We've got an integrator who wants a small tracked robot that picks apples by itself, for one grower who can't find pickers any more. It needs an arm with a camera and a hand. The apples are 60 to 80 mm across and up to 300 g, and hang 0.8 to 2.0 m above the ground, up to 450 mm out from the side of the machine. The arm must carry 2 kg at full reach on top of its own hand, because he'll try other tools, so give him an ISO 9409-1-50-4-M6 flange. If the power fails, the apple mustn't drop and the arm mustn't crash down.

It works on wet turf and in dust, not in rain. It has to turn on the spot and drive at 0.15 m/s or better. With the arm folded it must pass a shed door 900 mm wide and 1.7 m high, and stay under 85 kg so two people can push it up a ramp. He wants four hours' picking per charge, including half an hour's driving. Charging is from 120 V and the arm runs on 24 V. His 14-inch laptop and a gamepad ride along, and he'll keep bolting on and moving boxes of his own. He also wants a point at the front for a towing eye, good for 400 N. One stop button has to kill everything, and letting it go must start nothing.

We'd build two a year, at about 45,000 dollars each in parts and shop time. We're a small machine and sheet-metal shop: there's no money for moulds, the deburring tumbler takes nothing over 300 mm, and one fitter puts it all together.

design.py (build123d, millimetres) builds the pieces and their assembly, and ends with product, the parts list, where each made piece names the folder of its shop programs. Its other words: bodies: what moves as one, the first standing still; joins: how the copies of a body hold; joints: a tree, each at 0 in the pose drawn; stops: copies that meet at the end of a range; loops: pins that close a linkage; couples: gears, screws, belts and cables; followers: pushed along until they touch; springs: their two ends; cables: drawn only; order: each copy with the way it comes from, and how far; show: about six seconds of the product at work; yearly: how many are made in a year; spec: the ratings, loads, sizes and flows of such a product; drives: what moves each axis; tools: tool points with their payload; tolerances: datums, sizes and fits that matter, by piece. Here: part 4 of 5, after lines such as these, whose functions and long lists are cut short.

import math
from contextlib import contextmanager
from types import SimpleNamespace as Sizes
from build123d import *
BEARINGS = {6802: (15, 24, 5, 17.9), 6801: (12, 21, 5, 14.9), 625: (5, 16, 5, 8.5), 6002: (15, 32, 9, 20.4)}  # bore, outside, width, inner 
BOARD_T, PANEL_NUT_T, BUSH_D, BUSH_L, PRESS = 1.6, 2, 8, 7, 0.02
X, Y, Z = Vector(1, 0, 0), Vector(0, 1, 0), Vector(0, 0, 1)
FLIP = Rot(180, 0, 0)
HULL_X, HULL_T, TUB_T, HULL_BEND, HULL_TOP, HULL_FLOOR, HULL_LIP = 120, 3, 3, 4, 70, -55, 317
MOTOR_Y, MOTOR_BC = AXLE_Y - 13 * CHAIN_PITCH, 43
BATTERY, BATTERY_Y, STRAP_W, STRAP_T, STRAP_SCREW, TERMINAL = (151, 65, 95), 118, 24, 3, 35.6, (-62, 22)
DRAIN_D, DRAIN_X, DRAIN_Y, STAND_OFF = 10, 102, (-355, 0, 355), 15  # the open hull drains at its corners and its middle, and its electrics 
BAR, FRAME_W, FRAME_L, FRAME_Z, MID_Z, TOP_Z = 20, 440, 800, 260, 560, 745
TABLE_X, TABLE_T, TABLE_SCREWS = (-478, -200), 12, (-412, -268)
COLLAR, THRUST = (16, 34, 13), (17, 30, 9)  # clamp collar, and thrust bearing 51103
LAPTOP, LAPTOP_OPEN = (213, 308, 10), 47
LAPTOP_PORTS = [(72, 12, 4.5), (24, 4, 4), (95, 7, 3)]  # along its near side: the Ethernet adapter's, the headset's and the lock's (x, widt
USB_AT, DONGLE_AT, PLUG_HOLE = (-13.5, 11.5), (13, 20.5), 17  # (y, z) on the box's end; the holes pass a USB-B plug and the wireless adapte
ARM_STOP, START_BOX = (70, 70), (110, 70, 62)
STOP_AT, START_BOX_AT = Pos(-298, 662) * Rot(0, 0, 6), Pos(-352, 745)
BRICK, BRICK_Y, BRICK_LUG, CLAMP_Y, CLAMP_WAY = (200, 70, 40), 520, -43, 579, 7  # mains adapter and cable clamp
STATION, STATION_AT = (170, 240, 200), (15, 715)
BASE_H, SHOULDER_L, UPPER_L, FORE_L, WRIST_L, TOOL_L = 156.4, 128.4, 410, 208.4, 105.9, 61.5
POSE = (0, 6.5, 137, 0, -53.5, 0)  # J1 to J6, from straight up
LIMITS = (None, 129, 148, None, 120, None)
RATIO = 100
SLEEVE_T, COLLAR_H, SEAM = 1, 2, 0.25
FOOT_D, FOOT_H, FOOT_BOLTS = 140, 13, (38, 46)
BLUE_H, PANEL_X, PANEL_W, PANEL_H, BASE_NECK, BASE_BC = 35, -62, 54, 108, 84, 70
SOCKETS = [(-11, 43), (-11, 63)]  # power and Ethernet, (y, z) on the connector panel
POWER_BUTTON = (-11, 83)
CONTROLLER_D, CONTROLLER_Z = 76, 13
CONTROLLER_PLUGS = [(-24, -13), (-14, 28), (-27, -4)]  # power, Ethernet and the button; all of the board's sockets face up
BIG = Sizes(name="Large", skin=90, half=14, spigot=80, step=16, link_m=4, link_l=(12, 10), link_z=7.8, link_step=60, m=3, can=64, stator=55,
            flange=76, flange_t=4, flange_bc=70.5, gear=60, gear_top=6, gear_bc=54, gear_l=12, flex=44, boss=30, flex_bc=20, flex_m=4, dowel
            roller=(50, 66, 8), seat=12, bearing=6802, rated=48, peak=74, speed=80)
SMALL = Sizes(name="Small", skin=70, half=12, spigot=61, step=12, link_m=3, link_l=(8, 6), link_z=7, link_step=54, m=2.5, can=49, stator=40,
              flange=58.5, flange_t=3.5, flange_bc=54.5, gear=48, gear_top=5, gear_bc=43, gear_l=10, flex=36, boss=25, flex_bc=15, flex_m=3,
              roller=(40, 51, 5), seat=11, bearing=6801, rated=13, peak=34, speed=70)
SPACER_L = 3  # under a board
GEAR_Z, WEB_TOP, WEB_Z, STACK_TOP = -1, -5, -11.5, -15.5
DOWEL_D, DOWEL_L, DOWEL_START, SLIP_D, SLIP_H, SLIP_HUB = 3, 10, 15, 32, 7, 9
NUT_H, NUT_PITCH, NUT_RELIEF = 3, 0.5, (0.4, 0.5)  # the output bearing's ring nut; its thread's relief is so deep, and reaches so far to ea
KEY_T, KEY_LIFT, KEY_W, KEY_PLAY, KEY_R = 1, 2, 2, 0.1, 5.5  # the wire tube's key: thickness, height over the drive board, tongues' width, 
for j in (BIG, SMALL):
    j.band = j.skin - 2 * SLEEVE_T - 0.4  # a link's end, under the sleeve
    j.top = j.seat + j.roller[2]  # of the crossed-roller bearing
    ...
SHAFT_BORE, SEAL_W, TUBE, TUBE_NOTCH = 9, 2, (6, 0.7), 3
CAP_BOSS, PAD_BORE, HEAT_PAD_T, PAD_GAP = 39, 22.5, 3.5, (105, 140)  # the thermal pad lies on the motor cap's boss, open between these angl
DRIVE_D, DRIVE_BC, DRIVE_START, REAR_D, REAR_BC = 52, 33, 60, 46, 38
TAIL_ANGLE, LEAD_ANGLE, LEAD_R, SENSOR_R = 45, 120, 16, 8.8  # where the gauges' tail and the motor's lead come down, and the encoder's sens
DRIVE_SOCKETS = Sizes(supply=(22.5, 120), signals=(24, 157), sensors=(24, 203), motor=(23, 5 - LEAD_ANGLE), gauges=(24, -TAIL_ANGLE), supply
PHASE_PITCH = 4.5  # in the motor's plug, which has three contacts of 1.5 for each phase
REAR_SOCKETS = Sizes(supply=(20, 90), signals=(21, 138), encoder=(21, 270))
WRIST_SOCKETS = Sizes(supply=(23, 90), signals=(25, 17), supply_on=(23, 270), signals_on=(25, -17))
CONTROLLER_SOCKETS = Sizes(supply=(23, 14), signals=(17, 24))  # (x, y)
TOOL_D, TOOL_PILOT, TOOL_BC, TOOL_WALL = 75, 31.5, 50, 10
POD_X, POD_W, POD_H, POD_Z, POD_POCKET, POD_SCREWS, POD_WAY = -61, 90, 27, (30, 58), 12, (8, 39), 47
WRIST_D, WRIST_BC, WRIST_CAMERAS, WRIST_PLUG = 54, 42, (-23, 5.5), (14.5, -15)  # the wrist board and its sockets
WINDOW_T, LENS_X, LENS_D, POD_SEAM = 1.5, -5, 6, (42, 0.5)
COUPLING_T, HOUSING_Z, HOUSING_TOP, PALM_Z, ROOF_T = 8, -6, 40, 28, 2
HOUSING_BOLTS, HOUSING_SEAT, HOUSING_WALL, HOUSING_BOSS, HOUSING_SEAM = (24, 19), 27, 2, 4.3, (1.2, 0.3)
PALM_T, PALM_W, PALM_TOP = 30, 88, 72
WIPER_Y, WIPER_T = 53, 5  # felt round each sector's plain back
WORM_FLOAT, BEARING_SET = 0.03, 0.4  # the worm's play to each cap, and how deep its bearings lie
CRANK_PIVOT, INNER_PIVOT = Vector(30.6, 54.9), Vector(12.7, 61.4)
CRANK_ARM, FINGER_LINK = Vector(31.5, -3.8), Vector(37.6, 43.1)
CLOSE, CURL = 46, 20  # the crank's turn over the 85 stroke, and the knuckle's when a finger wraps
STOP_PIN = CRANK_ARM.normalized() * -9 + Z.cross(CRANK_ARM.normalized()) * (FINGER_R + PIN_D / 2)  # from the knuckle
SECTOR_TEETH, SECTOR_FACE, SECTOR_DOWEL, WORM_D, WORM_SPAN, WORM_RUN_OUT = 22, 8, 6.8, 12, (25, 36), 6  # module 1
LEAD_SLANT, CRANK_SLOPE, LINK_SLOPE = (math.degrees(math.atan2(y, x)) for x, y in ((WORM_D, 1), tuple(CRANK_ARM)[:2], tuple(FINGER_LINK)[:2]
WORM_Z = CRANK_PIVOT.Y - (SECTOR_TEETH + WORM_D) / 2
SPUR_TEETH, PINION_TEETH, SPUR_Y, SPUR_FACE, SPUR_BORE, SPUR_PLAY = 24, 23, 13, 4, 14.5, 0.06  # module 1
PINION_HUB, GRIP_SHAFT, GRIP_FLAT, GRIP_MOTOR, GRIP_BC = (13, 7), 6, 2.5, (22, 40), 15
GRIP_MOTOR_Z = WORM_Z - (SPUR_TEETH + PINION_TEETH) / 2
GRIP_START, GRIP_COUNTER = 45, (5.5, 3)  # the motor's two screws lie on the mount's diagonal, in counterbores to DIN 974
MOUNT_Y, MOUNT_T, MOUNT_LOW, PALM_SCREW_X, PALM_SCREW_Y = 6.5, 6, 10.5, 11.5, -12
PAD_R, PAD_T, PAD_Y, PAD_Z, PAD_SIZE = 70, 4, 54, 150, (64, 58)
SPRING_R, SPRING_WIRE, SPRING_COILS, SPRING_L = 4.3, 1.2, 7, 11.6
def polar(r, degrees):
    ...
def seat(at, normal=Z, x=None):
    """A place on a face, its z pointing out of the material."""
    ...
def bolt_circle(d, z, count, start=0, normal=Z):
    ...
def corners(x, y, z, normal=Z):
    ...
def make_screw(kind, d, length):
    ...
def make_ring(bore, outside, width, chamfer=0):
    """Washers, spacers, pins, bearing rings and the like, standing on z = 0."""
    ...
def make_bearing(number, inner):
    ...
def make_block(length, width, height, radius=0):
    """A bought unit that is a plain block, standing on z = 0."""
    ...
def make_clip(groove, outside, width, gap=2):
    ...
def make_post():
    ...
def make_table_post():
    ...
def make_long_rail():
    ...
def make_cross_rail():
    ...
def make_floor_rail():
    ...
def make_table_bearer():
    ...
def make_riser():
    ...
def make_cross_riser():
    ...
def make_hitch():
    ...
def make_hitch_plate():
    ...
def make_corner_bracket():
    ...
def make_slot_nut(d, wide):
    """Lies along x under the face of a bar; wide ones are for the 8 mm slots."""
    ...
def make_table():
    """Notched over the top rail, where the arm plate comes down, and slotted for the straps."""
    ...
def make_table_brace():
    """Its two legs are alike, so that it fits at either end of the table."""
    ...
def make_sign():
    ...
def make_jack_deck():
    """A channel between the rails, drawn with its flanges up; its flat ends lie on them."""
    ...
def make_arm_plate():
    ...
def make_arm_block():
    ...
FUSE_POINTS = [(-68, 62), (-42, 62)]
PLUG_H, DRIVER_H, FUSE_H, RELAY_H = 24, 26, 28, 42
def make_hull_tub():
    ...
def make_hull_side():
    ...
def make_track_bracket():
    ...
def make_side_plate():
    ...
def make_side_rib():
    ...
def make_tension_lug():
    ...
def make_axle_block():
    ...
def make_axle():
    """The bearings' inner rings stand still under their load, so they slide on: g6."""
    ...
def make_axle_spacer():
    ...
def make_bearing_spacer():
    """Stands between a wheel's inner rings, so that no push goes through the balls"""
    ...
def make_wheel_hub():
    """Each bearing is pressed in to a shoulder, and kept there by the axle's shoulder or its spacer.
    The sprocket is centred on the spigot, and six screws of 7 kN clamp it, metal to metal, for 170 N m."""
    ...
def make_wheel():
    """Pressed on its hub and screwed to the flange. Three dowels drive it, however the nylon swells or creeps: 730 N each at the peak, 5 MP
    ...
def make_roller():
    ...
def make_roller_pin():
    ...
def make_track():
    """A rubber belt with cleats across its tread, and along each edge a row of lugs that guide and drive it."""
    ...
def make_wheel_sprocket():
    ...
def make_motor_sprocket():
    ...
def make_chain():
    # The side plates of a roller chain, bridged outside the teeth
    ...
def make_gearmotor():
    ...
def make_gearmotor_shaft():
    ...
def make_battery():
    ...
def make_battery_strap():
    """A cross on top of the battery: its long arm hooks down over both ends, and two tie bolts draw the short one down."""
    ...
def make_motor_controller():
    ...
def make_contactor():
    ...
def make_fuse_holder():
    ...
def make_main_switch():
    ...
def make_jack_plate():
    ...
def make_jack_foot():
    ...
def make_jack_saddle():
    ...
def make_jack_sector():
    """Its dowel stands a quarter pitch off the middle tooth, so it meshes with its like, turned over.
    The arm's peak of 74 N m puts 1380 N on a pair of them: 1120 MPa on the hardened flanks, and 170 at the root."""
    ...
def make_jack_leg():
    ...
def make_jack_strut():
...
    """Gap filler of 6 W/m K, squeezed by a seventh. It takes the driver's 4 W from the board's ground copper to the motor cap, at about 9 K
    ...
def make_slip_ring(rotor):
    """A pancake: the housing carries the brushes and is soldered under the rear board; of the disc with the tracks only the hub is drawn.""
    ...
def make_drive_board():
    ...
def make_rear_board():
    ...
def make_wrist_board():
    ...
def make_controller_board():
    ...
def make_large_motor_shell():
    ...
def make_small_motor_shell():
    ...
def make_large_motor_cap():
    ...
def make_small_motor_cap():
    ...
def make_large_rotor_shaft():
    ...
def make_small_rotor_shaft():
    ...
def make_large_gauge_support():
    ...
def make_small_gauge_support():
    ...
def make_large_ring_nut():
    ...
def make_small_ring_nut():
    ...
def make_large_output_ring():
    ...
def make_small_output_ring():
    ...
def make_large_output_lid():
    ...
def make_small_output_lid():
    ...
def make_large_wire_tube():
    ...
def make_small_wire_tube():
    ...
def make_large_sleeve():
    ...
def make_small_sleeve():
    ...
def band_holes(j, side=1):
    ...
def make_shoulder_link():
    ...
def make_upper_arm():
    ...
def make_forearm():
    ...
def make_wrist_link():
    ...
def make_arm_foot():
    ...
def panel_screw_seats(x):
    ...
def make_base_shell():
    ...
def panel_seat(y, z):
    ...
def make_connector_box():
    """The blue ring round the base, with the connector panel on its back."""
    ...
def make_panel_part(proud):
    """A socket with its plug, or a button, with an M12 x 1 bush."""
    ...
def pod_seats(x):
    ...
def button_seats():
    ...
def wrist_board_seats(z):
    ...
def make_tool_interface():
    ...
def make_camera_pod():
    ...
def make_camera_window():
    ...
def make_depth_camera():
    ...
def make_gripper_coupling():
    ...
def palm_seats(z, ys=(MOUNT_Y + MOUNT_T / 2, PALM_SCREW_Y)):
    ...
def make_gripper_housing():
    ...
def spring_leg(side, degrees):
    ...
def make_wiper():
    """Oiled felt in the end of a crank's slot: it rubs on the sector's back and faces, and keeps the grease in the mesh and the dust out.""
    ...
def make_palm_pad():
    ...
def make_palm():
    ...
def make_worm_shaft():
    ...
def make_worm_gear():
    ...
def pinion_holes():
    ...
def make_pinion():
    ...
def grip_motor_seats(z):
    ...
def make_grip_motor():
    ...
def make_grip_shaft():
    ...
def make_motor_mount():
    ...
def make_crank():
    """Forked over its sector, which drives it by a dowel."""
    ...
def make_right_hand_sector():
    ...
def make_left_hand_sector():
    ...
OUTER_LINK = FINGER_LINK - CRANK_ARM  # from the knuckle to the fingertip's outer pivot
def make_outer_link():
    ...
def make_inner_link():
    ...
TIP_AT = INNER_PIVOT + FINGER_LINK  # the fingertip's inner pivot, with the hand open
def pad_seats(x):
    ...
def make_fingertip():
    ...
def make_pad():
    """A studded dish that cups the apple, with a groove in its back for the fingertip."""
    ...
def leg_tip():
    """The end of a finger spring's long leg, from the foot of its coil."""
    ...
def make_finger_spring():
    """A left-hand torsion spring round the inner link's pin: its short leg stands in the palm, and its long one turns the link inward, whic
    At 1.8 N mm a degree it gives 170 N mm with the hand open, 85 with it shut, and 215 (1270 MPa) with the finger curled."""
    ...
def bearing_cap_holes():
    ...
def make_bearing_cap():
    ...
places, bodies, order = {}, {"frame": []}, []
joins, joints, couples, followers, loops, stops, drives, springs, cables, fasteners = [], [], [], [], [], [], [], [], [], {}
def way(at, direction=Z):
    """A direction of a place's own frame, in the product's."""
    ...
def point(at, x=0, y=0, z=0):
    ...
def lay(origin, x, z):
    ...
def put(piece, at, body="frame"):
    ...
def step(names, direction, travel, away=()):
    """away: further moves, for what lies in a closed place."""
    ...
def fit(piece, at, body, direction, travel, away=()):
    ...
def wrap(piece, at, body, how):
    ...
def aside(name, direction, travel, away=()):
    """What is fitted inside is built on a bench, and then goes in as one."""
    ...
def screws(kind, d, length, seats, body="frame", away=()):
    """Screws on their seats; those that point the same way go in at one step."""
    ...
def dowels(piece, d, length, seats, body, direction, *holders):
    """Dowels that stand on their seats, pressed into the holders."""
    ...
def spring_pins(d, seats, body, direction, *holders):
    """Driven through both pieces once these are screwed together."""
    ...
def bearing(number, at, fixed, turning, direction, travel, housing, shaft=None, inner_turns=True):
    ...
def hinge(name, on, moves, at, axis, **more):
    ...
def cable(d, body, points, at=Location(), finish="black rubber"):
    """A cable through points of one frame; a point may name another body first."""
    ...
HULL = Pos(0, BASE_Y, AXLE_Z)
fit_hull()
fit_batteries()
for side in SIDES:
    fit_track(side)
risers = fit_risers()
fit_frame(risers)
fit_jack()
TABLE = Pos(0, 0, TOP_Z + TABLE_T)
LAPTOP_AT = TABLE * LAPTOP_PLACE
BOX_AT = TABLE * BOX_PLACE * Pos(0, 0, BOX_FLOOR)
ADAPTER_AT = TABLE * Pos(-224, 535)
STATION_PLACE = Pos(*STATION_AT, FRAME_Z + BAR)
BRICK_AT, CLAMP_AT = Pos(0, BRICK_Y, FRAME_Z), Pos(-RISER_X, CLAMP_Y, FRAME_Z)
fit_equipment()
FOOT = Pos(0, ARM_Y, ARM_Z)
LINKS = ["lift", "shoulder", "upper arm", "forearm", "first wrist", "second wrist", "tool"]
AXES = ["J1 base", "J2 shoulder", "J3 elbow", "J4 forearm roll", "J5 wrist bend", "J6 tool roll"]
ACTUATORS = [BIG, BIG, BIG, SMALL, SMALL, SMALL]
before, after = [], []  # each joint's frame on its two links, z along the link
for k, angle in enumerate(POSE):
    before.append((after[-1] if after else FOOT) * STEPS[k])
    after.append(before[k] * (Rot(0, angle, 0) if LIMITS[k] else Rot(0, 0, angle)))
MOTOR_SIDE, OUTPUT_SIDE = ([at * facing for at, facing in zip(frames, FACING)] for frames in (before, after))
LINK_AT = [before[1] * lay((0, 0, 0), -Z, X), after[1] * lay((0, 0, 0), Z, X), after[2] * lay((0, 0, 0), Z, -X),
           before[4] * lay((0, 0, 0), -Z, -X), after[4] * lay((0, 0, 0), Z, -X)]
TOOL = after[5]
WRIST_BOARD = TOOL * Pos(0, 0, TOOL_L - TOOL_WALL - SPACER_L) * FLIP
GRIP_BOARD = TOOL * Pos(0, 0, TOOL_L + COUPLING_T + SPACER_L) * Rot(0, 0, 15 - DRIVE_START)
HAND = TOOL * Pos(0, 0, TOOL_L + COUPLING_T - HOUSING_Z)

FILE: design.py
def fit_actuator(k):
    j, m, o, fixed, moving = ACTUATORS[k], MOTOR_SIDE[k], OUTPUT_SIDE[k], LINKS[k], LINKS[k + 1]
    up, spin = way(m), AXES[k] + " rotor"
    part = lambda piece, at, body, direction, travel: fit(f"{j.name} {piece}", at, body, direction, travel)
    pin = lambda at, d, z, body, direction, holder: dowels(f"{j.name} dowel", j.m, DOWEL_L, [at * s for s in joint_dowels(d, z)], body, direction, holder)
    with aside(AXES[k] + " actuator", up, 56):
        shell = part("motor shell", m, fixed, up, 10)
        front = bearing(j.bearing, m * Pos(0, 0, WEB_Z), fixed, spin, -up, 31, shell)
        stator = part("stator", m, fixed, -up, 26)
        with aside(spin, -up, 46):
            shaft = part("rotor shaft", m, spin, up, 10)
            rotor = part("rotor", m, spin, -up, 30)
            joins.append([fit("Shaft seal", m * Pos(0, 0, j.gear_top - SEAL_W), spin, up, 5), shaft, "press"])  # keeps the gear's grease from the boards
        with aside(AXES[k] + " cap", -up, 12):
            cap = part("motor cap", m, fixed, up, 10)
            bearing(j.bearing, m * Pos(0, 0, j.can_end - 5), fixed, spin, up, 10, cap, shaft)
            joins.append([fit("Lead sleeve", m * bolt_circle(2 * LEAD_R, j.can_end, 1, LEAD_ANGLE, -Z)[0], fixed, -up, 8), cap, "press"])
        screws("Cap", 2.5, 8, [m * at for at in cap_seats(j, j.cap_z)], fixed)
        magnet = part("encoder magnet", m * Pos(0, 0, j.shaft_end), spin, -up, 5)
        pin(m, j.flange_bc, -SEAM - DOWEL_L, fixed, up, shell)
        with aside(AXES[k] + " gear head", up, 12):
            support = part("gauge support", m, fixed, up, 10)
            gauges = part("gauge band", m * Pos(0, 0, 0.3), fixed, up, 25)
            housing = part("output ring", o, moving, up, 25)
            races = [put(f"{j.name} roller inner ring", m * Pos(0, 0, j.seat), fixed), put(f"{j.name} roller outer ring", o * Pos(0, 0, j.seat), moving)]
            step(races, up, 14)
            part("ring nut", m * Pos(0, 0, j.top), fixed, up, 5)
            scale = part("encoder ring", m * Pos(0, 0, j.top + NUT_H), fixed, up, 5)
            gear = [put(f"{j.name} ring gear", m, fixed), put(f"{j.name} flexspline", o, moving), put(f"{j.name} wave generator", m * Pos(0, 0, GEAR_Z), spin)]
            step(gear, -up, 32)
            screws("Cap", j.m, j.gear_l, [m * at for at in bolt_circle(j.gear_bc, GEAR_Z, 6, 0, -Z)], fixed)
            spring_pins(j.m, [m * at for at in joint_dowels(j.gear_bc, j.gear_top - DOWEL_L / 2)], fixed, -up, support, gear[0])
            pin(o, j.lid_bc, j.lid_z - DOWEL_L, moving, up, housing)
            lid = part("output lid", o, moving, up, 8)
            screws("Cap", j.m, 8, [o * at for at in bolt_circle(j.lid_bc, j.lid_z, 6, 30)], moving)
            screws("Sunk", j.flex_m, 10, [o * at for at in bolt_circle(j.flex_bc, j.lid_top, 6, 30)], moving)
            spring_pins(DOWEL_D, [o * at for at in dowel_seats(j, j.lid_top - DOWEL_L)], moving, up, lid, gear[1])
            head = fit("Encoder head", o * encoder_seat(j, j.lid_z), moving, up, 8)
        screws("Cap", j.m, j.step, [m * at for at in bolt_circle(j.flange_bc, -j.step, 6, 30, -Z)], fixed)
        joins.append([part("tail sleeve", m * bolt_circle(j.flange_bc, -j.step, 1, TAIL_ANGLE)[0], fixed, -up, 20), shell, "press"])
        step([put("Board spacer", m * at, fixed) for at in drive_seats(j.cap_back)], -up, 5)
        fit("Thermal pad", m * Pos(0, 0, j.cap_back - HEAT_PAD_T), fixed, -up, 6)
        with aside(AXES[k] + " drive board", -up, 8):
            board = fit("Drive board", m * Pos(0, 0, j.drive_z) * FLIP, fixed, up, 5)
            sensor = fit("Motor encoder sensor", m * Pos(0, SENSOR_R, j.drive_z), fixed, up, 5)
        screws("Button", 2.5, 10, [m * at for at in drive_seats(j.drive_z - BOARD_T)[1:]], fixed)
        # Rear board, slip ring and tube go in and come out as one; the leads' crimped contacts click into their plugs once they are through
        with aside(AXES[k] + " slip ring", up, j.lid_top - j.tube_end + 5):
            rear = fit("Rear board", o * Pos(0, 0, j.rear_z), moving, up, 5)
            slip = [put("Slip ring body", o * Pos(0, 0, j.lid_top), moving), put("Slip ring rotor", m * Pos(0, 0, j.lid_top), fixed)]
            step(slip, -up, 5)
            tube = part("wire tube", m * Rot(0, 0, DRIVE_START), fixed, -up, 8)
        screws("Button", 2.5, 12, [o * at for at in rear_seats(j.rear_z + BOARD_T)], moving)
        fit("Key spacer", m * drive_seats(j.drive_z - BOARD_T)[0], fixed, -up, 5)
        fit("Tube key", m * Rot(0, 0, DRIVE_START) * Pos(0, 0, j.key_z - KEY_T), fixed, -up, 5)
        screws("Button", 2.5, 12, [m * drive_seats(j.key_z - KEY_T)[0]], fixed)
    screws("Sunk", j.link_m, j.link_l[0], [m * h.at for h in band_holes(j, -1)], fixed)
    joins.extend([[stator, shell, "glue"], [rotor, shaft, "glue"], [front, shaft, "press"], [magnet, shaft, "glue"], [gauges, support, "glue"], [races[0], support, "press"],
                  [races[1], housing, "press"], [scale, support, "glue"], [gear[2], shaft, "glue"], [head, lid, "glue"], [slip[0], rear, "solder"],
                  [sensor, board, "solder"], [tube, slip[1], "glue"]])
    turn = {"range": [-LIMITS[k] - POSE[k], LIMITS[k] - POSE[k]]} if LIMITS[k] else {}
    axis = way(before[k], Y if LIMITS[k] else Z)
    hinge(AXES[k], fixed, moving, m.position, axis, **turn)
    hinge(spin, fixed, spin, m.position, axis)
    couples.append({"follows": spin, "drive": AXES[k], "ratio": -RATIO, "between": [gear[2], gear[1]], "unit": True})
    # The motor's torque through 100 : 1 at 70%. Stretched out level with its 2 kg, the arm asks 46 N m of J2
    drives.append({"joint": AXES[k], "by": [stator, rotor], "rated": j.rated, "peak": j.peak, "speed": j.speed})


def close_joint(k):
    j = ACTUATORS[k]
    screws("Sunk", j.link_m, j.link_l[1], [OUTPUT_SIDE[k] * h.at for h in band_holes(j)], LINKS[k + 1])
    wrap(f"{j.name} sleeve", MOTOR_SIDE[k] * Rot(0, 0, 150), LINKS[k], "opened")  # sprung open at its split, and let go into the groove


def fit_arm():
    with aside("arm base", Z, 20):
        fit("Base shell", FOOT, "lift", Z, 10)
        fit("Connector box", FOOT, "lift", -Z, PANEL_H)
        screws("Cap", 4, 16, [FOOT * at for at in panel_screw_seats(PANEL_X + 5)], "lift")
        for piece, at in zip(("Power socket", "Ethernet socket", "Power button"), SOCKETS + [POWER_BUTTON]):  # each goes in plug first, and is nutted through the window
            fit(piece, FOOT * panel_seat(*at), "lift", -X, 12)
            fit("Panel nut", FOOT * panel_seat(*at) * Pos(0, 0, -3) * FLIP, "lift", X, 50, [Z * 130])
        seats = [FOOT * at for at in bolt_circle(BASE_BC - 2, CONTROLLER_Z - SPACER_L, 4)]
        step([put("Board spacer", at, "lift") for at in seats], Z, 150)
        fit("Controller board", FOOT * Pos(0, 0, CONTROLLER_Z), "lift", Z, 150)
        screws("Button", 2.5, 10, [at * Pos(0, 0, SPACER_L + BOARD_T) for at in seats], "lift")
        fit("Arm foot", FOOT, "lift", -Z, 10)
        screws("Sunk", 5, 20, [FOOT * at for at in bolt_circle(BASE_BC, -FOOT_H, 4, 45, -Z)], "lift")
    screws("Cap", 6, 20, [FOOT * at for at in corners(*FOOT_BOLTS, -6)], "lift")
    for k, piece in enumerate(("Shoulder link", "Upper arm", "Forearm", "Wrist link", "Wrist link")):
        fit_actuator(k)
        fit(piece, LINK_AT[k], LINKS[k + 1], way(OUTPUT_SIDE[k]), 42)
        close_joint(k)
    fit_actuator(5)
    with aside("tool interface", way(TOOL), 30):
        tool = fit("Tool interface", TOOL, "tool", Z, 10)
        joins.append([fit("Cable bush", TOOL * seat((-36, 0, POD_WAY), X), "tool", way(TOOL, -X), 12), tool, "press"])
        for at in button_seats():
            joins.append([fit("Wrist button", TOOL * at * Pos(0, 0, -5), "tool", way(TOOL * at), 8), tool, "glue"])
        step([put("Board spacer", TOOL * at, "tool") for at in wrist_board_seats(TOOL_L - TOOL_WALL)], -way(TOOL), 52)
        fit("Wrist board", WRIST_BOARD, "tool", -way(TOOL), 52)
        screws("Button", 2.5, 10, [TOOL * at for at in wrist_board_seats(TOOL_L - TOOL_WALL - SPACER_L - BOARD_T)], "tool")
        with aside("camera", way(TOOL, -X), 10):
            pod = fit("Camera pod", TOOL, "tool", Z, 10)
            floor = TOOL * Pos(POD_X, 0, POD_Z[1] - POD_POCKET)
            joins.append([fit("Depth camera", floor * Pos(2.5, 0), "tool", way(TOOL), 14), pod, "glue"])
            joins.append([fit("Colour camera", floor * Pos(-5.8, 0), "tool", way(TOOL), 14), pod, "glue"])
            window = fit("Camera window", TOOL * Pos(POD_X, 0, POD_Z[1] - 1.6), "tool", way(TOOL), 5)
            glass = fit("Lens glass", TOOL * Pos(POD_X + LENS_X, 0, POD_Z[1] - 1.6), "tool", way(TOOL), 5)
            joins.extend([[window, pod, "glue"], [glass, window, "glue"]])
        screws("Cap", 3, 16, [TOOL * at for at in pod_seats(POD_X - POD_H / 2 + 28)], "tool")
    close_joint(5)


fit_arm()


# ---------------------------------------------------------------- gripper
def fit_gripper():
    ahead, flange = way(HAND), TOOL * Pos(0, 0, TOOL_L)
    flat = HAND * lay((0, 0, 0), Y, X)  # the palm's frame
    fasteners["Flange dowel"] = "ISO2338 6x14"
    with aside("coupling", ahead, 10):
        coupling = fit("Gripper coupling", flange, "tool", ahead, 10)
        joins.append([fit("Flange dowel", flange * bolt_circle(TOOL_BC, -7, 1, 45)[0], "tool", -ahead, 10), coupling, "press"])
    screws("Sunk", 6, 16, [flange * at for at in bolt_circle(TOOL_BC, COUPLING_T, 4)], "tool")
    seats = [flange * at for at in bolt_circle(DRIVE_BC, COUPLING_T, 3, 15)]
    step([put("Board spacer", at, "tool") for at in seats], ahead, 5)
    fit("Drive board", GRIP_BOARD, "tool", ahead, 5)
    screws("Button", 2.5, 8, [at * Pos(0, 0, SPACER_L + BOARD_T) for at in seats], "tool")
    across = way(HAND, Y)
    with aside("gripper", ahead, 15):
        palm = fit("Palm", flat, "tool", ahead, 10)
        joins.append([fit("Palm pad", HAND * lay((0, 0, PALM_TOP), Y, Z), "tool", ahead, 5), palm, "glue"])
        shaft_at = HAND * lay((0, 0, WORM_Z), Z, Y)
        gear = fit("Worm gear", shaft_at * Pos(0, 0, SPUR_Y) * Rot(0, 0, 180), "worm shaft", -ahead, 25)
        worm = fit("Worm shaft", shaft_at, "worm shaft", across, 90)
        joins.append([gear, worm, "press"])
        for s in (-1, 1):
            end = HAND * seat((0, s * PALM_W / 2, WORM_Z), s * Y)
            bearing(625, end * Pos(0, 0, -BEARING_SET - BEARINGS[625][2]), "tool", "worm shaft", across * s, 8, palm, worm)
            fit("Bearing cap", end, "tool", across * s, 4)
            screws("Sunk", 3, 8, [end * h.at for h in bearing_cap_holes()], "tool")
        fit("Gripper housing", HAND, "tool", -ahead, 15)
        screws("Cap", 3, 8, [HAND * at for at in palm_seats(PALM_Z - ROOF_T, [PALM_SCREW_Y])], "tool")
        mount = HAND * lay((0, MOUNT_Y, GRIP_MOTOR_Z), -X, Y)
        with aside("gripper motor", -ahead, 35):
            fit("Motor mount", mount, "tool", across, 10)
            meshed = mount * Rot(0, 0, 90 + 180 / PINION_TEETH)
            motor = [put("Gripper motor", mount, "tool"), put("Gripper motor shaft", meshed, "gripper motor")]
            step(motor, -across, 15)
            screws("Cap", 2.5, 6, [mount * at for at in grip_motor_seats(MOUNT_T - GRIP_COUNTER[1])], "tool")
            hub = meshed * Pos(0, 0, SPUR_Y - MOUNT_Y)
            pinion = fit("Pinion", hub, "gripper motor", across, 12)
            fit("Set screw M4x4", hub * pinion_holes()[0].at, "gripper motor", way(hub, X), 10)
        screws("Cap", 3, 30, [HAND * at for at in palm_seats(GRIP_MOTOR_Z - MOUNT_LOW, [MOUNT_Y + MOUNT_T / 2])], "tool")
        hinge("gripper", "tool", "worm shaft", shaft_at.position, -across, range=[0, CLOSE * SECTOR_TEETH])
        hinge("gripper motor", "tool", "gripper motor", mount.position, -across)
        cranks, sectors = {}, {}
        for side, hand, f in (("left", "Right-hand", flat), ("right", "Left-hand", flat * Rot(0, 180, 0))):
            axis, name = way(f), side + " finger"
            crank, outer, inner, tip = (f"{side} {link}" for link in ("crank", "outer link", "inner link", "fingertip"))

            def pin(at, length, body, holder):
                fasteners[f"Pin 4x{length}"] = f"ISO2338 4x{length}"
                name = fit(f"Pin 4x{length}", f * Pos(at) * Pos(0, 0, -length / 2), body, axis, length + 8)
                joins.append([name, holder, "press"])
                return name

            knuckle = CRANK_PIVOT + CRANK_ARM
            arm = f * Pos(CRANK_PIVOT) * Rot(0, 0, CRANK_SLOPE)
            fasteners["Crank dowel"] = f"ISO2338 {DOWEL_D}x12"
            with aside(crank, ahead, 32):
                cranks[side] = fit("Crank", arm, crank, ahead, 10)
                sectors[side] = fit(f"{hand} sector", f * Pos(CRANK_PIVOT) * Rot(0, 0, -90), crank, way(arm, -X), 18)
                dowel = fit("Crank dowel", arm * Pos(SECTOR_DOWEL, 0, -6), crank, axis, 14)
                joins.extend([dowel, piece, "press"] for piece in (cranks[side], sectors[side]))
            pin(CRANK_PIVOT, 30, "tool", palm)
            joins.append([fit("Wiper", f * seat((0, WIPER_Y, 0), Y), "tool", ahead, 20), palm, "glue"])
            spring = fit("Finger spring", f * Pos(INNER_PIVOT) * Pos(0, 0, PALM_T / 2 - SPRING_L), "tool", axis, SPRING_L + 4)
            # The spring's long leg is drawn round with pliers, and the link slides over it
            link = fit("Inner link", f * Pos(INNER_PIVOT) * Rot(0, 0, LINK_SLOPE), inner, way(f, FINGER_LINK.normalized()), 35)
            pin(INNER_PIVOT, 40, inner, link)
            with aside(tip, ahead, 15):
                fit("Fingertip", f * Pos(TIP_AT), tip, ahead, 10)
                fit("Pad", f, tip, way(f, -X), 10)
                screws("Sunk", 3, 10, [f * at for at in pad_seats(PAD_Y + 0.3)], tip)
            pin(TIP_AT, 26, inner, link)
            bar = fit("Outer link", f * Pos(knuckle), outer, way(f, X), 30)
            stop = [pin(knuckle + at, 26, outer, bar) for at in (Vector(), OUTER_LINK, STOP_PIN)][-1]
            hinge(name, "tool", crank, point(f, *CRANK_PIVOT), axis)
            hinge(side + " knuckle", crank, outer, point(f, *knuckle), -axis, range=[0, CURL])
            hinge(tip, outer, tip, point(f, *(knuckle + OUTER_LINK)), axis)
            hinge(inner, "tool", inner, point(f, *INNER_PIVOT), axis)
            loops.append({"between": [inner, tip], "at": point(f, *TIP_AT), "axis": axis})
            stops.append({"joint": side + " knuckle", "at": 0, "between": [stop, cranks[side]]})
            followers.append({"joint": side + " knuckle", "between": [stop, cranks[side]], "toward": -1})  # by the spring, until the finger wraps something
            springs.append({"copy": spring, "from": ["tool", point(f, *spring_leg(1, -90)) + axis * (PALM_T / 2 - SPRING_L - 3)], "to": [inner, point(f * Pos(INNER_PIVOT) * Pos(0, 0, PALM_T / 2 - SPRING_L), *leg_tip())]})
    screws("Cap", 5, 40, [HAND * at for at in corners(*HOUSING_BOLTS, HOUSING_SEAT)], "tool")
    couples.extend({"follows": side + " finger", "drive": "gripper", "ratio": 1 / SECTOR_TEETH, "between": [wheel, worm]} for side, wheel in sectors.items())
    couples.append({"follows": "gripper motor", "drive": "gripper", "ratio": -SPUR_TEETH / PINION_TEETH, "between": [pinion, gear]})
    # At the worm shaft: 2.3 N m through 22 : 1 at 45% is 11.4 N m on each crank, 235 N at the pads and 390 MPa in a tooth's root; the lead of 4.8 degrees locks the worms.
    # Fruit is held with 20 to 40 N, set by the motor's current
    drives.append({"joint": "gripper", "by": motor, "rated": 0.48, "peak": 2.3, "speed": 1640})


fit_gripper()


# ---------------------------------------------------------------- cables
PLUG_TOP, DRIVER_TOP, FUSE_TOP, RELAY_TOP = (HULL_FLOOR + TUB_T + STAND_OFF + height for height in (PLUG_H, DRIVER_H, FUSE_H, RELAY_H))


def wire_base():
    # Points in the hull are measured from the middle of its axles
    x, y, top = TERMINAL[0], TERMINAL[1], HULL_FLOOR + TUB_T + BATTERY[2] + 6
    cable(4, "frame", [(x, y - BATTERY_Y, top), (x, y - BATTERY_Y + 14, top + 16), (-64, -20, 60), (-68, 40, 42), (-68, 60, 15), (*FUSE_POINTS[0], FUSE_TOP)], HULL, "red rubber")
    cable(4, "frame", [(x, BATTERY_Y - y, top), (-61, 84, top + 16), (-54, 64, 60), (-45, 58, 30), (*FUSE_POINTS[1], FUSE_TOP)], HULL, "red rubber")
    cable(3, "frame", [(-42, 387, 10), (-42, 360, 12), (-50, 300, 40), (-68, 240, 52), (x - 4, BATTERY_Y + y + 16, top + 16), (x - 4, BATTERY_Y + y, top)], HULL, "red rubber")  # charging
    cable(3, "frame", [(-38, 387, 10), (-38, 360, 12), (-20, 290, 45), (30, 220, 56), (35, 120, 60), (30, 45, 45), (23, 10, 10), (23, 10, PLUG_TOP)], HULL)
    cable(1.5, "frame", [(72, 4, RELAY_TOP), (70, 6, 19), (50, 10, 25), (30, 8, 15), (26, 6, PLUG_TOP)], HULL)  # the coil's return
    cable(2.5, "frame", [(60, -18, RELAY_TOP), (58, -19, 22), (35, -16, 42), (-25, -10, 36), (-54, -8, 12), (-56, -8, DRIVER_TOP)], HULL)  # the second auxiliary contact, to two spare pins of the serial plug
    cable(4, "frame", [(x, BATTERY_Y + y, top), (x, BATTERY_Y + y + 16, top + 16), (-55, 260, 45), (-20, 320, 14), (-3, 345, 10), (-3, 364, 10)], HULL, "red rubber")
    cable(4, "frame", [(3, 364, 10), (3, 345, 10), (25, 300, 30), (55, 220, 52), (62, 120, 56), (62, 45, 45), (62, 20, RELAY_TOP)], HULL, "red rubber")
    cable(4, "frame", [(52, -4, RELAY_TOP), (50, -4, 21), (37, -4, 29), (24, -4, 19), (23, -4, PLUG_TOP)], HULL, "red rubber")
    cable(4, "frame", [(x, -BATTERY_Y - y, top), (x + 8, -BATTERY_Y - y + 6, top + 17), (-28, -105, top + 16), (-14, -62, top + 8), (4, -24, 50), (16, 0, 28), (22, 4, 5), (23, 4, PLUG_TOP)], HULL)
    for side, s in (("right", 1), ("left", -1)):  # each motor's two cores, and its encoder's four
        end = s * (HULL_X - HULL_T - 145)
        for d, z, lane, last in ((6, 10, 88, (23, s * 20, PLUG_TOP)), (3.5, -10, 100, (-40, s * 20, DRIVER_TOP))):
            cable(d, "frame", [(end, s * MOTOR_Y, z), (end - s * 25, s * (MOTOR_Y - 3), z), (-s * (lane - 4), s * 185, z), (-s * lane, s * 150, z), (-s * lane, s * 85, z + 4),
                               (-s * (lane - 30), s * 48, 22 + z / 2), (last[0] - s * 12, s * 28, 27), (last[0], last[1], 7), last], HULL)


def wire_table():
    top = TOP_Z + TABLE_T
    on = lambda at, *p: tuple(point(at, *p))
    hull = lambda *p: on(HULL, *p)
    clamped = lambda s: [on(CLAMP_AT, x, s * CLAMP_WAY, z) for x, z in ((-36, 36), (-20, 9), (-7, 6), (7, 6), (24, 5))]
    # the serial line from the control unit through its adapter to the motor controller
    cable(5, "frame", [on(BOX_AT, 41, 8, 40), *(on(BOX_AT, x, 8, 38) for x in (51, 60, 66)), (-252, 590, top + 36), (-232, 625, top + 22), (-212, 605, top + 10), (-226, 575, top + 9), on(ADAPTER_AT, 0, 18, 9)])
    cable(5, "frame", [on(ADAPTER_AT, 24, 0, 9), (-185, 535, top + 6), (-170, 540, top - 30), (-165, 550, 560), (-145, 570, 380), *clamped(-1), (-50, 560, 230), hull(-40, 120, 82), hull(-45, 30, 50), hull(-60, 0, 15), hull(-60, 0, DRIVER_TOP)])
    # the contactor's coil is fed through the arm stop's second contact and the start button, which its own contact bridges: three cores to the hull
    cable(5, "frame", [on(TABLE * START_BOX_AT, 10, -35, 12), (-345, 696, top + 12), (-352, 676, top + 12), (-346, 660, top + 12), on(TABLE * STOP_AT, -35, 0, 12)])
    cable(5, "frame", [on(TABLE * START_BOX_AT, -20, 35, 12), (-368, 800, top + 10), (-345, 822, top - 20), (-300, 815, 640), (-205, 745, 610), (-165, 690, 520), (-148, 610, 380), *clamped(1), (-30, 578, 248), (20, 555, 225), hull(45, 130, 84), hull(70, 30, 60), hull(72, -20, 30), hull(72, -20, RELAY_TOP)])
    # USB from the laptop to the microcontroller, and its wiring
    cable(4, "frame", [on(LAPTOP_AT, 70, 154, 5), (-302, 400, top + 4), (-318, 450, top + 3), (-295, 480, top + 3), (-262, 494, top + 6), (-246, 514, top + 23), on(BOX_AT, 93, -24, 22), on(BOX_AT, 86, *USB_AT), on(BOX_AT, 76, *USB_AT)])
    for y in (-2, 2):
        cable(1.2, "frame", [on(BOX_AT, -43, y, 24), on(BOX_AT, -36, y, 25), on(BOX_AT, -29 + y / 2, 16, 26), on(BOX_AT, -27 + y / 2, 24, 21), on(BOX_AT, -27 + y / 2, 24, 15)], finish="red rubber")
    for k, colour in enumerate(("red", "black", "blue", "white")):  # supply and serial lines of the converter
        x, y = -8 + 1.5 * k, 5 + 1.5 * k
        cable(1.2, "frame", [on(BOX_AT, 9, y, 42), on(BOX_AT, x + 4, y + 1, 41), on(BOX_AT, x, 19, 32), on(BOX_AT, x, 23, 24), on(BOX_AT, x, 23, 16.6)], finish=colour + " rubber")
    for k in range(2):  # the serial cable's spare pair, from the contactor's second auxiliary contact to an input and ground
        x = 14 + 2.5 * k
        cable(1.2, "frame", [on(BOX_AT, 53, 9.2, 37 + 1.4 * k), on(BOX_AT, 46, 10, 34 + 1.4 * k), on(BOX_AT, 38, 14 + 1.4 * k, 29), on(BOX_AT, x + 3, 21 + k, 25), on(BOX_AT, x, 23, 16.6)], finish="yellow rubber")
    # mains from the power station to the adapter, and 24 V from there to the arm's stop
    cable(7, "frame", [on(STATION_PLACE, 2 - STATION[0] / 2, 30, 110), (-105, 742, 388), (-140, 700, 365), (-160, 610, 315), (-150, 535, 285), (-125, 520, 280), on(BRICK_AT, -100, 0, 20)])
    cable(8, "frame", [on(BRICK_AT, 100, 0, 20), (128, 520, 283), (150, 535, 330), (110, 560, 450), (-40, 570, 520), (-140, 600, 600), (-172, 640, top - 20), (-190, 662, top + 18), (-230, 672, top + 17), on(TABLE * STOP_AT, 35, 0, 17)])
    # the arm's power and Ethernet hang in a loop, for the jack's travel
    power, data = (point(FOOT, PANEL_X - 16, *at) for at in SOCKETS)
    cable(8, "frame", [("lift", *power), ("lift", -104, 386, power.Z - 8), ("lift", -108, 345, 790), ("lift", -92, 292, 740), (-80, 282, 470), (-90, 330, 345), (-130, 440, 350), (-160, 520, 500),
                       (-168, 590, top - 60), (-176, 690, top + 12), (-225, 736, top + 18), (-272, 728, top + 17), on(TABLE * STOP_AT, 18, 35, 17)])
    cable(5, "frame", [("lift", *data), ("lift", -100, 384, data.Z - 4), ("lift", -96, 340, 810), ("lift", -72, 280, 750), (-62, 268, 470), (-75, 210, 400), (-130, 90, 480), (-175, 5, 630),
                       (-208, -16, 676), (-253, -16, 738), (-272, -6, top + 5), (-276, 22, top + 5), on(LAPTOP_AT, LAPTOP_PORTS[0][0], -LAPTOP[1] / 2 - 26, LAPTOP[2] / 2)])


def plugged(board, socket, side, tail, shifts=(0, 0, 0), straight=4):
    """Points of a lead from a board's socket: straight out of its mouth, then through the tail's points (outward, up), each shifted so far to the side."""
    r, degrees = socket
    points = [(0, 0, 1), (straight, 0, 1)] + [(out, across, up) for (out, up), across in zip(tail, shifts)]
    return [tuple(point(board * Rot(0, 0, degrees), r + out, side + across, BOARD_T + up)) for out, across, up in points]


def hairpin(board, socket, side):
    """A lead that turns back flat, where a link's wall is near, and lies low over the board."""
    return plugged(board, socket, side, ((3.5, 1.6), (0, 3.2), (-8, 4)), [math.copysign(y, side) for y in (3.5, 7, 5)], 0.5)


# Each harness has three cores of AWG 22 for each pole, and two twisted pairs: the joints' bus and the cameras' Ethernet
STRANDS = [("supply", 3, "red rubber"), ("supply", -3, "black rubber"), ("signals", 0, "#8a8d90 rubber")]


def coil(x, y, r, z, rise, start, turn):
    """Points of a service loop round (x, y): from that angle it turns so far, and rises on its way."""
    count = round(abs(turn) / 45)
    return [tuple(Vector(x, y, z + rise * k / count) + polar(r, start + turn * k / count)) for k in range(count + 1)]


# The way through each link: points before its harness's service loop, the loop (x, y, radius, start, turn), and points after it.
# The loop lets the next actuator be plugged in while it is held outside the link's mouth
NECKS = [([(80, 10)], (63, 35, 14, 0, 450), [(38, 47)]), ([(55, 46), (150, 48), (188, 55)], (205, 41, 17, 90, -360), [(222, 55), (260, 48), (UPPER_L - 55, 49)]), ([(55, 42)], (116, 28, 16, 90, -405), [(140, 16)]),
         ([(60, 10)], (45, 33, 12, -20, 470), [(28, 45)]), ([(28, 44)], (45, 33, 12, 90, -450), [])]

def wire_feeds(kind, side, finish, place):
    """One strand of every harness, from the controller through all links and joints to the gripper. place: where it lies in the tubes."""
    run = lambda body, points: cable(1.2, body, points, finish=finish)
    socket = lambda sockets, onward="": getattr(sockets, kind + onward)
    (x, y), floor = socket(CONTROLLER_SOCKETS), CONTROLLER_Z + BOARD_T
    start = [(x + side, y, floor + z) for z in (10 if side else 4, 20)] + coil(0, 0, 17 + side, 48 + side, 44, 70, 500)
    start = [tuple(point(FOOT, *p)) for p in start]
    for k, j in enumerate(ACTUATORS):
        m, board = MOTOR_SIDE[k], MOTOR_SIDE[k] * Pos(0, 0, j.drive_z) * FLIP
        run(LINKS[k], start + hairpin(board, socket(DRIVE_SOCKETS), side)[::-1])
        tube = [tuple(point(m, place.X, place.Y, z)) for z in (j.tube_end - 1, j.tube_end + 3, j.lid_top + 4)]
        run(LINKS[k], hairpin(board, socket(DRIVE_SOCKETS, "_on"), side) + tube)
        start = hairpin(OUTPUT_SIDE[k] * Pos(0, 0, j.rear_z), socket(REAR_SOCKETS), side)
        if k < len(NECKS):
            first, (x, y, r, *turns), last = NECKS[k]
            way_through = [(*p, side - 1) for p in first] + coil(x, y, r, side - 1, 2, *turns) + [(*p, side + 1) for p in last]
            start += [tuple(point(LINK_AT[k], *p)) for p in way_through]
    start += [tuple(point(TOOL, *p)) for p in coil(0, 0, 13 + side, SMALL.rear_z + 7, 2.5, 180, 405)]
    run("tool", start + hairpin(WRIST_BOARD, socket(WRIST_SOCKETS), side)[::-1])
    edge = WRIST_D / 2 - socket(WRIST_SOCKETS, "_on")[0]
    start = plugged(WRIST_BOARD, socket(WRIST_SOCKETS, "_on"), side, ((edge + 1.5, -0.8), (edge - 1, -2.8), (-12, -2.8)), straight=edge - 0.5)
    flange = [tuple(point(TOOL, side, 0, TOOL_L + z)) for z in (-6, COUPLING_T - 2)]
    run("tool", start + flange + plugged(GRIP_BOARD, socket(DRIVE_SOCKETS), side, ((7, -1), (4, -2.8), (-12, -2.8)))[::-1])


def wire_arm():
    # All of it runs inside the links. The panel's leads make a turn round the base shell, so that the controller is plugged in above its mouth and then let down
    floor = CONTROLLER_Z + BOARD_T
    for (y, z), (u, v), high, turns in zip(SOCKETS + [POWER_BUTTON], CONTROLLER_PLUGS, (10, 4, 4), ((165, -270), (230, 205), (230, 290))):
        for s, colour in ((-1, "red"), (1, "black")):
            cable(1.8, "lift", [(PANEL_X + 10, y, z + s), (-38, y, z + s), *coil(0, 0, 35, z + s, 6, *turns), (u - s, v, z - 4), (u - s, v, floor + high)], FOOT, colour + " rubber")
    for k, strand in enumerate(STRANDS):
        wire_feeds(*strand, polar(1, 120 * k))
    phases = [(polar(0.65, 120 * k), PHASE_PITCH * (k - 1), colour + " rubber") for k, colour in enumerate(("red", "black", "yellow"))]
    for k, j in enumerate(ACTUATORS):
        m, o, fixed, moving = MOTOR_SIDE[k], OUTPUT_SIDE[k], LINKS[k], LINKS[k + 1]
        board, rear = m * Pos(0, 0, j.drive_z) * FLIP, o * Pos(0, 0, j.rear_z)
        lead = ((max(LEAD_R, j.rotor / 2 + 2), j.stack[0] - 2), (LEAD_R, j.can_end - 1.5), (LEAD_R, j.cap_back - 0.6), (LEAD_R + 4, j.drive_z + 1.2))
        for shift, side, colour in phases:
            cable(1.1, fixed, [tuple(point(m, *(polar(r, LEAD_ANGLE) + shift + Z * z))) for r, z in lead] + plugged(board, DRIVE_SOCKETS.motor, side, ((6.5, -1), (3.5, -2.9)))[::-1], finish=colour)
        sensor = [tuple(point(m, *(polar(r, LEAD_ANGLE) + Z * z))) for r, z in lead[:3]] + [tuple(point(m, *(polar(22, 140) + Z * (j.drive_z + 1.5))))]
        cable(0.5, fixed, sensor + plugged(board, DRIVE_SOCKETS.sensors, 0, ((5.5, -1), (2.5, -2.9)))[::-1], finish="white rubber")  # the winding's thermistor
        r = j.flange_bc / 2
        tail = ((j.gear / 2 + 1.5, 0.9), (r - 0.8, 0.8), (r, -1), (r, -j.step), (max(j.can, DRIVE_D + 2) / 2 + 1.5, j.cap_z))
        y = encoder_seat(j, 0).position.Y
        for side in (-0.4, 0.4):  # a pair for the supply and one for the signal
            cable(0.2, fixed, [tuple(point(m * Rot(0, 0, TAIL_ANGLE), r, side, z)) for r, z in tail] + plugged(board, DRIVE_SOCKETS.gauges, -side, ((4.5, -1.6),))[::-1], finish="#c98a2b plastic")
            cable(0.6, moving, [tuple(point(o, side, y, z)) for z in (j.lid_z + 4.5, j.lid_top + 2)] + plugged(rear, REAR_SOCKETS.encoder, side, ((5, -2),))[::-1])
    # The gripper motor's two leads are long enough to be plugged in with the housing held beside the board
    for shift, side, colour in phases:
        loop = [tuple(point(HAND, x + shift.X, y + shift.Y, z)) for x, y, z in ((-GRIP_MOTOR[0] / 2, -26, GRIP_MOTOR_Z), (-17, -22, 20), (-17, 0, 22), (-19, 14, 19), (-26, 8, 13), (-24, -4, 10))]
        cable(0.8, "tool", loop + plugged(GRIP_BOARD, DRIVE_SOCKETS.motor, side, ((7, 4), (5, 8)))[::-1], finish=colour)
    for side in (-0.5, 0.5):
        loop = [tuple(point(HAND, x, y, z + side)) for x, y, z in ((-GRIP_MOTOR[0] / 2, -29, GRIP_MOTOR_Z), (-16, -24, 10), (-15, -8, 8), (-17, 4, 16), (-21, -6, 16), (-20, 2, 9))]
        cable(0.6, "tool", loop + plugged(GRIP_BOARD, DRIVE_SOCKETS.sensors, side, ((7, 4), (4, 8)))[::-1])
        for s, start in ((1, [(7.5, 1)]), (-1, [(-2.8, 3.5), (-2.7, 5), (-1.5, 5.6), (6.5, 5.6), (8.2, 5), (8.2, 2.2)])):  # the depth camera, and the colour camera over it
            run = [*((POD_X + x, s + side, POD_Z[1] - POD_POCKET + z) for x, z in start), (-50, s + side, POD_WAY), (-35, s + side, POD_WAY - 0.4), (-28.8, s + side, POD_WAY - 0.9)]
            cable(0.3, "tool", [tuple(point(TOOL, *p)) for p in run] + [tuple(point(WRIST_BOARD, WRIST_CAMERAS[0], -s * WRIST_CAMERAS[1] - side, BOARD_T + 1))], finish="white plastic")
        for at, s in zip(button_seats(), (1, -1)):
            plug = [tuple(point(WRIST_BOARD, s * WRIST_PLUG[0] + side, s * WRIST_PLUG[1], BOARD_T + z)) for z in (9, 4)]
            cable(0.8, "tool", [tuple(point(TOOL * at, x, side, z)) for x, z in ((-2, -5), (-4, -7.5), (-7, -11))] + plug)


wire_base()
wire_table()
wire_arm()


def copies(piece, solid):
    return [at * solid for at in places[piece]]


if __name__ == "__main__":
    assembly = Compound(children=[
        *copies("Hull tub", make_hull_tub()),  # Hull tub
        *copies("Hull side", make_hull_side()),  # Hull side
        *copies("Track bracket", make_track_bracket()),  # Track bracket
        *copies("Side plate", make_side_plate()),  # Side plate
        *copies("Side rib", make_side_rib()),  # Side rib
        *copies("Battery strap", make_battery_strap()),  # Battery strap
        *copies("Sign", make_sign()),  # Sign
        *copies("Table brace", make_table_brace()),  # Table brace
        *copies("Tension lug", make_tension_lug()),  # Tension lug
        *copies("Axle block", make_axle_block()),  # Axle block
        *copies("Axle spacer", make_axle_spacer()),  # Axle spacer
        *copies("Bearing spacer", make_bearing_spacer()),  # Bearing spacer
        *copies("Hitch plate", make_hitch_plate()),  # Hitch plate
        *copies("Jack deck", make_jack_deck()),  # Jack deck
        *copies("Arm block", make_arm_block()),  # Arm block
        *copies("Control box", make_control_box()),  # Control box
        *copies("Box floor", make_box_floor()),  # Box floor
        *copies("Arm plate", make_arm_plate()),  # Arm plate
        *copies("Axle", make_axle()),  # Axle
        *copies("Roller pin", make_roller_pin()),  # Roller pin
        *copies("Wheel", make_wheel()),  # Wheel
        *copies("Wheel hub", make_wheel_hub()),  # Wheel hub
        *copies("Roller", make_roller()),  # Roller
        *copies("Track", make_track()),  # Track
        *copies("Chain", make_chain()),  # Chain
        *copies("Wheel sprocket", make_wheel_sprocket()),  # Wheel sprocket
        *copies("Motor sprocket", make_motor_sprocket()),  # Motor sprocket
        *copies("Gearmotor", make_gearmotor()),  # Gearmotor
        *copies("Gearmotor shaft", make_gearmotor_shaft()),  # Gearmotor shaft
        *copies("Battery", make_battery()),  # Battery
        *copies("Motor controller", make_motor_controller()),  # Motor controller
        *copies("Contactor", make_contactor()),  # Contactor
        *copies("Fuse holder", make_fuse_holder()),  # Fuse holder
        *copies("Stand-off", make_ring(4.3, 10, STAND_OFF)),  # Stand-off
        *copies("Charging socket", make_panel_part(4)),  # Charging socket
        *copies("Main switch", make_main_switch()),  # Main switch
        *copies("Panel nut", make_panel_nut(12)),  # Panel nut
        *copies("Cable bush", make_ring(5.2, BUSH_D + 0.1, BUSH_L, 0.4)),  # Cable bush
        *copies("Post", make_post()),  # Post
        *copies("Table post", make_table_post()),  # Table post
        *copies("Long rail", make_long_rail()),  # Long rail
        *copies("Cross rail", make_cross_rail()),  # Cross rail
        *copies("Floor rail", make_floor_rail()),  # Floor rail
        *copies("Table bearer", make_table_bearer()),  # Table bearer
        *copies("Riser", make_riser()),  # Riser
        *copies("Cross riser", make_cross_riser()),  # Cross riser
        *copies("Hitch", make_hitch()),  # Hitch
        *copies("Corner bracket", make_corner_bracket()),  # Corner bracket
        *copies("Slot nut M5", make_slot_nut(5, False)),  # Slot nut M5
        *copies("Wide slot nut M5", make_slot_nut(5, True)),  # Wide slot nut M5
        *copies("Wide slot nut M8", make_slot_nut(8, True)),  # Wide slot nut M8
        *copies("Table", make_table()),  # Table
        *copies("Table washer", make_ring(5.3, 16, 2.5)),  # Table washer
        *copies("Jack plate", make_jack_plate()),  # Jack plate
        *copies("Jack foot", make_jack_foot()),  # Jack foot
        *copies("Jack saddle", make_jack_saddle()),  # Jack saddle
        *copies("Leg strip", make_leg_strip()),  # Leg strip
        *copies("Strut strip", make_strut_strip()),  # Strut strip
        *copies("Jack leg", make_jack_leg()),  # Jack leg
        *copies("Jack strut", make_jack_strut()),  # Jack strut
        *copies("Leg tube", make_leg_tube()),  # Leg tube
        *copies("Strut tube", make_strut_tube()),  # Strut tube
        *copies("Jack sector", make_jack_sector()),  # Jack sector
        *copies("Leg pin", make_leg_pin()),  # Leg pin
        *copies("Strut pin", make_strut_pin()),  # Strut pin
        *copies("Thrust block", make_thrust_block()),  # Thrust block
        *copies("Screw head", make_screw_head()),  # Screw head
        *copies("Lead screw", make_lead_screw()),  # Lead screw
        *copies("Jack nut", make_jack_nut()),  # Jack nut
        *copies("Thrust bearing", make_ring(*THRUST, 0.5)),  # Thrust bearing
        *copies("Clamp collar", make_clip(*COLLAR)),  # Clamp collar
        *copies("Shoulder screw", make_shoulder_screw()),  # Shoulder screw
        *copies("Power station", make_power_station()),  # Power station
        *copies("Station lamp", make_block(22, 100, 3, 6)),  # Station lamp
        *copies("Station strap", make_station_strap()),  # Station strap
        *copies("Laptop strap", make_laptop_strap()),  # Laptop strap
        *copies("Gamepad strap", make_gamepad_strap()),  # Gamepad strap
        *copies("Mains adapter", make_mains_adapter()),  # Mains adapter
        *copies("Cable clamp", make_cable_clamp()),  # Cable clamp
        *copies("Laptop base", make_laptop_base()),  # Laptop base
        *copies("Laptop screen", make_laptop_screen()),  # Laptop screen
        *copies("Gamepad", make_gamepad()),  # Gamepad
        *copies("Tape roll", make_ring(76, 100, 24, 1)),  # Tape roll
        *copies("Serial adapter", make_block(48, 36, 18, 3)),  # Serial adapter
        *copies("Stop base", make_stop_box(*ARM_STOP, 34, lid=False)),  # Stop base
        *copies("Stop lid", make_stop_box(*ARM_STOP, 26, base=False)),  # Stop lid
        *copies("Stop button", make_stop_button()),  # Stop button
        *copies("Track start box", make_stop_box(*START_BOX)),  # Track start box
        *copies("Track start button", make_start_button()),  # Track start button
        *copies("Microcontroller board", make_mega()),  # Microcontroller board
        *copies("USB host board", make_host_shield()),  # USB host board
        *copies("USB plug", make_usb_plug((8, 7.2), (12, 11, 25))),  # USB plug
        *copies("Ethernet adapter", make_usb_plug(LAPTOP_PORTS[0][1:], (17, 9, 26))),  # Ethernet adapter
        *copies("Bluetooth adapter", make_usb_plug((12, 4.5), (14, 7, 24))),  # Bluetooth adapter
        *copies("Serial converter", make_block(32, 30, 14, 1)),  # Serial converter
        *copies("Mode switch", make_toggle_switch()),  # Mode switch
        *copies("Switch nut", make_panel_nut(6)),  # Switch nut
        *copies("Arm foot", make_arm_foot()),  # Arm foot
        *copies("Base shell", make_base_shell()),  # Base shell
        *copies("Connector box", make_connector_box()),  # Connector box
        *copies("Power socket", make_panel_part(16)),  # Power socket
        *copies("Ethernet socket", make_panel_part(16)),  # Ethernet socket
        *copies("Power button", make_panel_part(2)),  # Power button
        *copies("Shoulder link", make_shoulder_link()),  # Shoulder link
        *copies("Upper arm", make_upper_arm()),  # Upper arm
        *copies("Forearm", make_forearm()),  # Forearm
        *copies("Wrist link", make_wrist_link()),  # Wrist link
        *copies("Controller board", make_controller_board()),  # Controller board
        *copies("Drive board", make_drive_board()),  # Drive board
        *copies("Rear board", make_rear_board()),  # Rear board
        *copies("Wrist board", make_wrist_board()),  # Wrist board
        *copies("Large motor shell", make_large_motor_shell()),  # Large motor shell
        *copies("Large motor cap", make_large_motor_cap()),  # Large motor cap
        *copies("Large rotor shaft", make_large_rotor_shaft()),  # Large rotor shaft
        *copies("Large gauge support", make_large_gauge_support()),  # Large gauge support
        *copies("Large output ring", make_large_output_ring()),  # Large output ring
        *copies("Large output lid", make_large_output_lid()),  # Large output lid
        *copies("Large wire tube", make_large_wire_tube()),  # Large wire tube
        *copies("Large sleeve", make_large_sleeve()),  # Large sleeve
        *copies("Large stator", make_stator(BIG)),  # Large stator
        *copies("Large rotor", make_rotor(BIG)),  # Large rotor
        *copies("Large ring gear", make_ring_gear(BIG)),  # Large ring gear
        *copies("Large flexspline", make_flexspline(BIG)),  # Large flexspline
        *copies("Large wave generator", make_wave_generator(BIG)),  # Large wave generator
        *copies("Large roller inner ring", make_ring(BIG.roller[0], BIG.split + 0.2, BIG.roller[2], 0.3)),  # Large roller inner ring
        *copies("Large roller outer ring", make_ring(BIG.split + 1.4, BIG.roller[1], BIG.roller[2], 0.3)),  # Large roller outer ring
        *copies("Large ring nut", make_large_ring_nut()),  # Large ring nut
        *copies("Large gauge band", make_ring(BIG.gear + 2.1, BIG.gear + 3, 4.5)),  # Large gauge band
        *copies("Large tail sleeve", make_ring(1.5, 2.05, BIG.step - SEAM)),  # Large tail sleeve
        *copies("Large encoder ring", make_ring(BIG.flex + 1.4, BIG.flex + 7, 1)),  # Large encoder ring
        *copies("Large encoder magnet", make_ring(BIG.nose, 20, 1.5, 0.2)),  # Large encoder magnet
        *copies("Small motor shell", make_small_motor_shell()),  # Small motor shell
        *copies("Small motor cap", make_small_motor_cap()),  # Small motor cap
        *copies("Small rotor shaft", make_small_rotor_shaft()),  # Small rotor shaft
        *copies("Small gauge support", make_small_gauge_support()),  # Small gauge support
        *copies("Small output ring", make_small_output_ring()),  # Small output ring
        *copies("Small output lid", make_small_output_lid()),  # Small output lid
        *copies("Small wire tube", make_small_wire_tube()),  # Small wire tube
        *copies("Small sleeve", make_small_sleeve()),  # Small sleeve
        *copies("Small stator", make_stator(SMALL)),  # Small stator
        *copies("Small rotor", make_rotor(SMALL)),  # Small rotor
        *copies("Small ring gear", make_ring_gear(SMALL)),  # Small ring gear
        *copies("Small flexspline", make_flexspline(SMALL)),  # Small flexspline
        *copies("Small wave generator", make_wave_generator(SMALL)),  # Small wave generator
        *copies("Small roller inner ring", make_ring(SMALL.roller[0], SMALL.split + 0.2, SMALL.roller[2], 0.3)),  # Small roller inner ring
        *copies("Small roller outer ring", make_ring(SMALL.split + 1.4, SMALL.roller[1], SMALL.roller[2], 0.3)),  # Small roller outer ring
        *copies("Small ring nut", make_small_ring_nut()),  # Small ring nut
        *copies("Small gauge band", make_ring(SMALL.gear + 2.1, SMALL.gear + 3, 4.5)),  # Small gauge band
        *copies("Small tail sleeve", make_ring(1.5, 2.05, SMALL.step - SEAM)),  # Small tail sleeve
        *copies("Small encoder ring", make_ring(SMALL.flex + 1.4, SMALL.flex + 7, 1)),  # Small encoder ring
        *copies("Small encoder magnet", make_ring(SMALL.nose, 20, 1.5, 0.2)),  # Small encoder magnet
        *copies("Encoder head", make_ring(0, 3.9, 4.5)),  # Encoder head
        *copies("Motor encoder sensor", make_block(3, 3, 0.9)),  # Motor encoder sensor
        *copies("Slip ring body", make_slip_ring(False)),  # Slip ring body
        *copies("Slip ring rotor", make_slip_ring(True)),  # Slip ring rotor
        *copies("Lead sleeve", make_ring(3, 4.1, 6.4)),  # Lead sleeve
        *copies("Shaft seal", make_ring(TUBE[0], SHAFT_BORE + 0.1, SEAL_W, 0.2)),  # Shaft seal
        *copies("Board spacer", make_ring(2.7, 5, SPACER_L)),  # Board spacer
        *copies("Key spacer", make_ring(2.7, 5, KEY_LIFT)),  # Key spacer
        *copies("Tube key", make_tube_key()),  # Tube key
        *copies("Thermal pad", make_thermal_pad()),  # Thermal pad
        *copies("Tool interface", make_tool_interface()),  # Tool interface
        *copies("Camera pod", make_camera_pod()),  # Camera pod
        *copies("Camera window", make_camera_window()),  # Camera window
        *copies("Lens glass", make_ring(0, LENS_D - 0.1, WINDOW_T)),  # Lens glass
        *copies("Wrist button", make_ring(0, 8.9, 5.4, 0.5)),  # Wrist button
        *copies("Depth camera", make_depth_camera()),  # Depth camera
        *copies("Colour camera", make_block(6, 8, 8, 1)),  # Colour camera
        *copies("Gripper coupling", make_gripper_coupling()),  # Gripper coupling
        *copies("Gripper housing", make_gripper_housing()),  # Gripper housing
        *copies("Palm", make_palm()),  # Palm
        *copies("Palm pad", make_palm_pad()),  # Palm pad
        *copies("Wiper", make_wiper()),  # Wiper
        *copies("Outer link", make_outer_link()),  # Outer link
        *copies("Inner link", make_inner_link()),  # Inner link
        *copies("Fingertip", make_fingertip()),  # Fingertip
        *copies("Bearing cap", make_bearing_cap()),  # Bearing cap
        *copies("Crank", make_crank()),  # Crank
        *copies("Right-hand sector", make_right_hand_sector()),  # Right-hand sector
        *copies("Left-hand sector", make_left_hand_sector()),  # Left-hand sector
        *copies("Motor mount", make_motor_mount()),  # Motor mount
        *copies("Worm shaft", make_worm_shaft()),  # Worm shaft
        *copies("Worm gear", make_worm_gear()),  # Worm gear
        *copies("Pinion", make_pinion()),  # Pinion
        *copies("Pad", make_pad()),  # Pad
        *copies("Gripper motor", make_grip_motor()),  # Gripper motor
        *copies("Gripper motor shaft", make_grip_shaft()),  # Gripper motor shaft
        *copies("Finger spring", make_finger_spring()),  # Finger spring
        *copies("Bearing 6002 outer ring", make_bearing(6002, False)),  # Bearing 6002 outer ring
        *copies("Bearing 6002 inner ring", make_bearing(6002, True)),  # Bearing 6002 inner ring
        *copies("Bearing 6802 outer ring", make_bearing(6802, False)),  # Bearing 6802 outer ring
        *copies("Bearing 6802 inner ring", make_bearing(6802, True)),  # Bearing 6802 inner ring
        *copies("Bearing 6801 outer ring", make_bearing(6801, False)),  # Bearing 6801 outer ring
        *copies("Bearing 6801 inner ring", make_bearing(6801, True)),  # Bearing 6801 inner ring
        *copies("Bearing 625 outer ring", make_bearing(625, False)),  # Bearing 625 outer ring
        *copies("Bearing 625 inner ring", make_bearing(625, True)),  # Bearing 625 inner ring
        *copies("Button screw M2.5x10", make_screw("Button", 2.5, 10)),  # Button screw M2.5x10
        *copies("Button screw M2.5x12", make_screw("Button", 2.5, 12)),  # Button screw M2.5x12
        *copies("Button screw M2.5x8", make_screw("Button", 2.5, 8)),  # Button screw M2.5x8
        *copies("Button screw M4x25", make_screw("Button", 4, 25)),  # Button screw M4x25
        *copies("Button screw M5x10", make_screw("Button", 5, 10)),  # Button screw M5x10
        *copies("Button screw M5x12", make_screw("Button", 5, 12)),  # Button screw M5x12
        *copies("Button screw M5x20", make_screw("Button", 5, 20)),  # Button screw M5x20
        *copies("Button screw M5x25", make_screw("Button", 5, 25)),  # Button screw M5x25
        *copies("Button screw M5x30", make_screw("Button", 5, 30)),  # Button screw M5x30
        *copies("Button screw M5x6", make_screw("Button", 5, 6)),  # Button screw M5x6
        *copies("Button screw M6x16", make_screw("Button", 6, 16)),  # Button screw M6x16
        *copies("Button screw M8x16", make_screw("Button", 8, 16)),  # Button screw M8x16
        *copies("Cap screw M2.5x10", make_screw("Cap", 2.5, 10)),  # Cap screw M2.5x10
        *copies("Cap screw M2.5x12", make_screw("Cap", 2.5, 12)),  # Cap screw M2.5x12
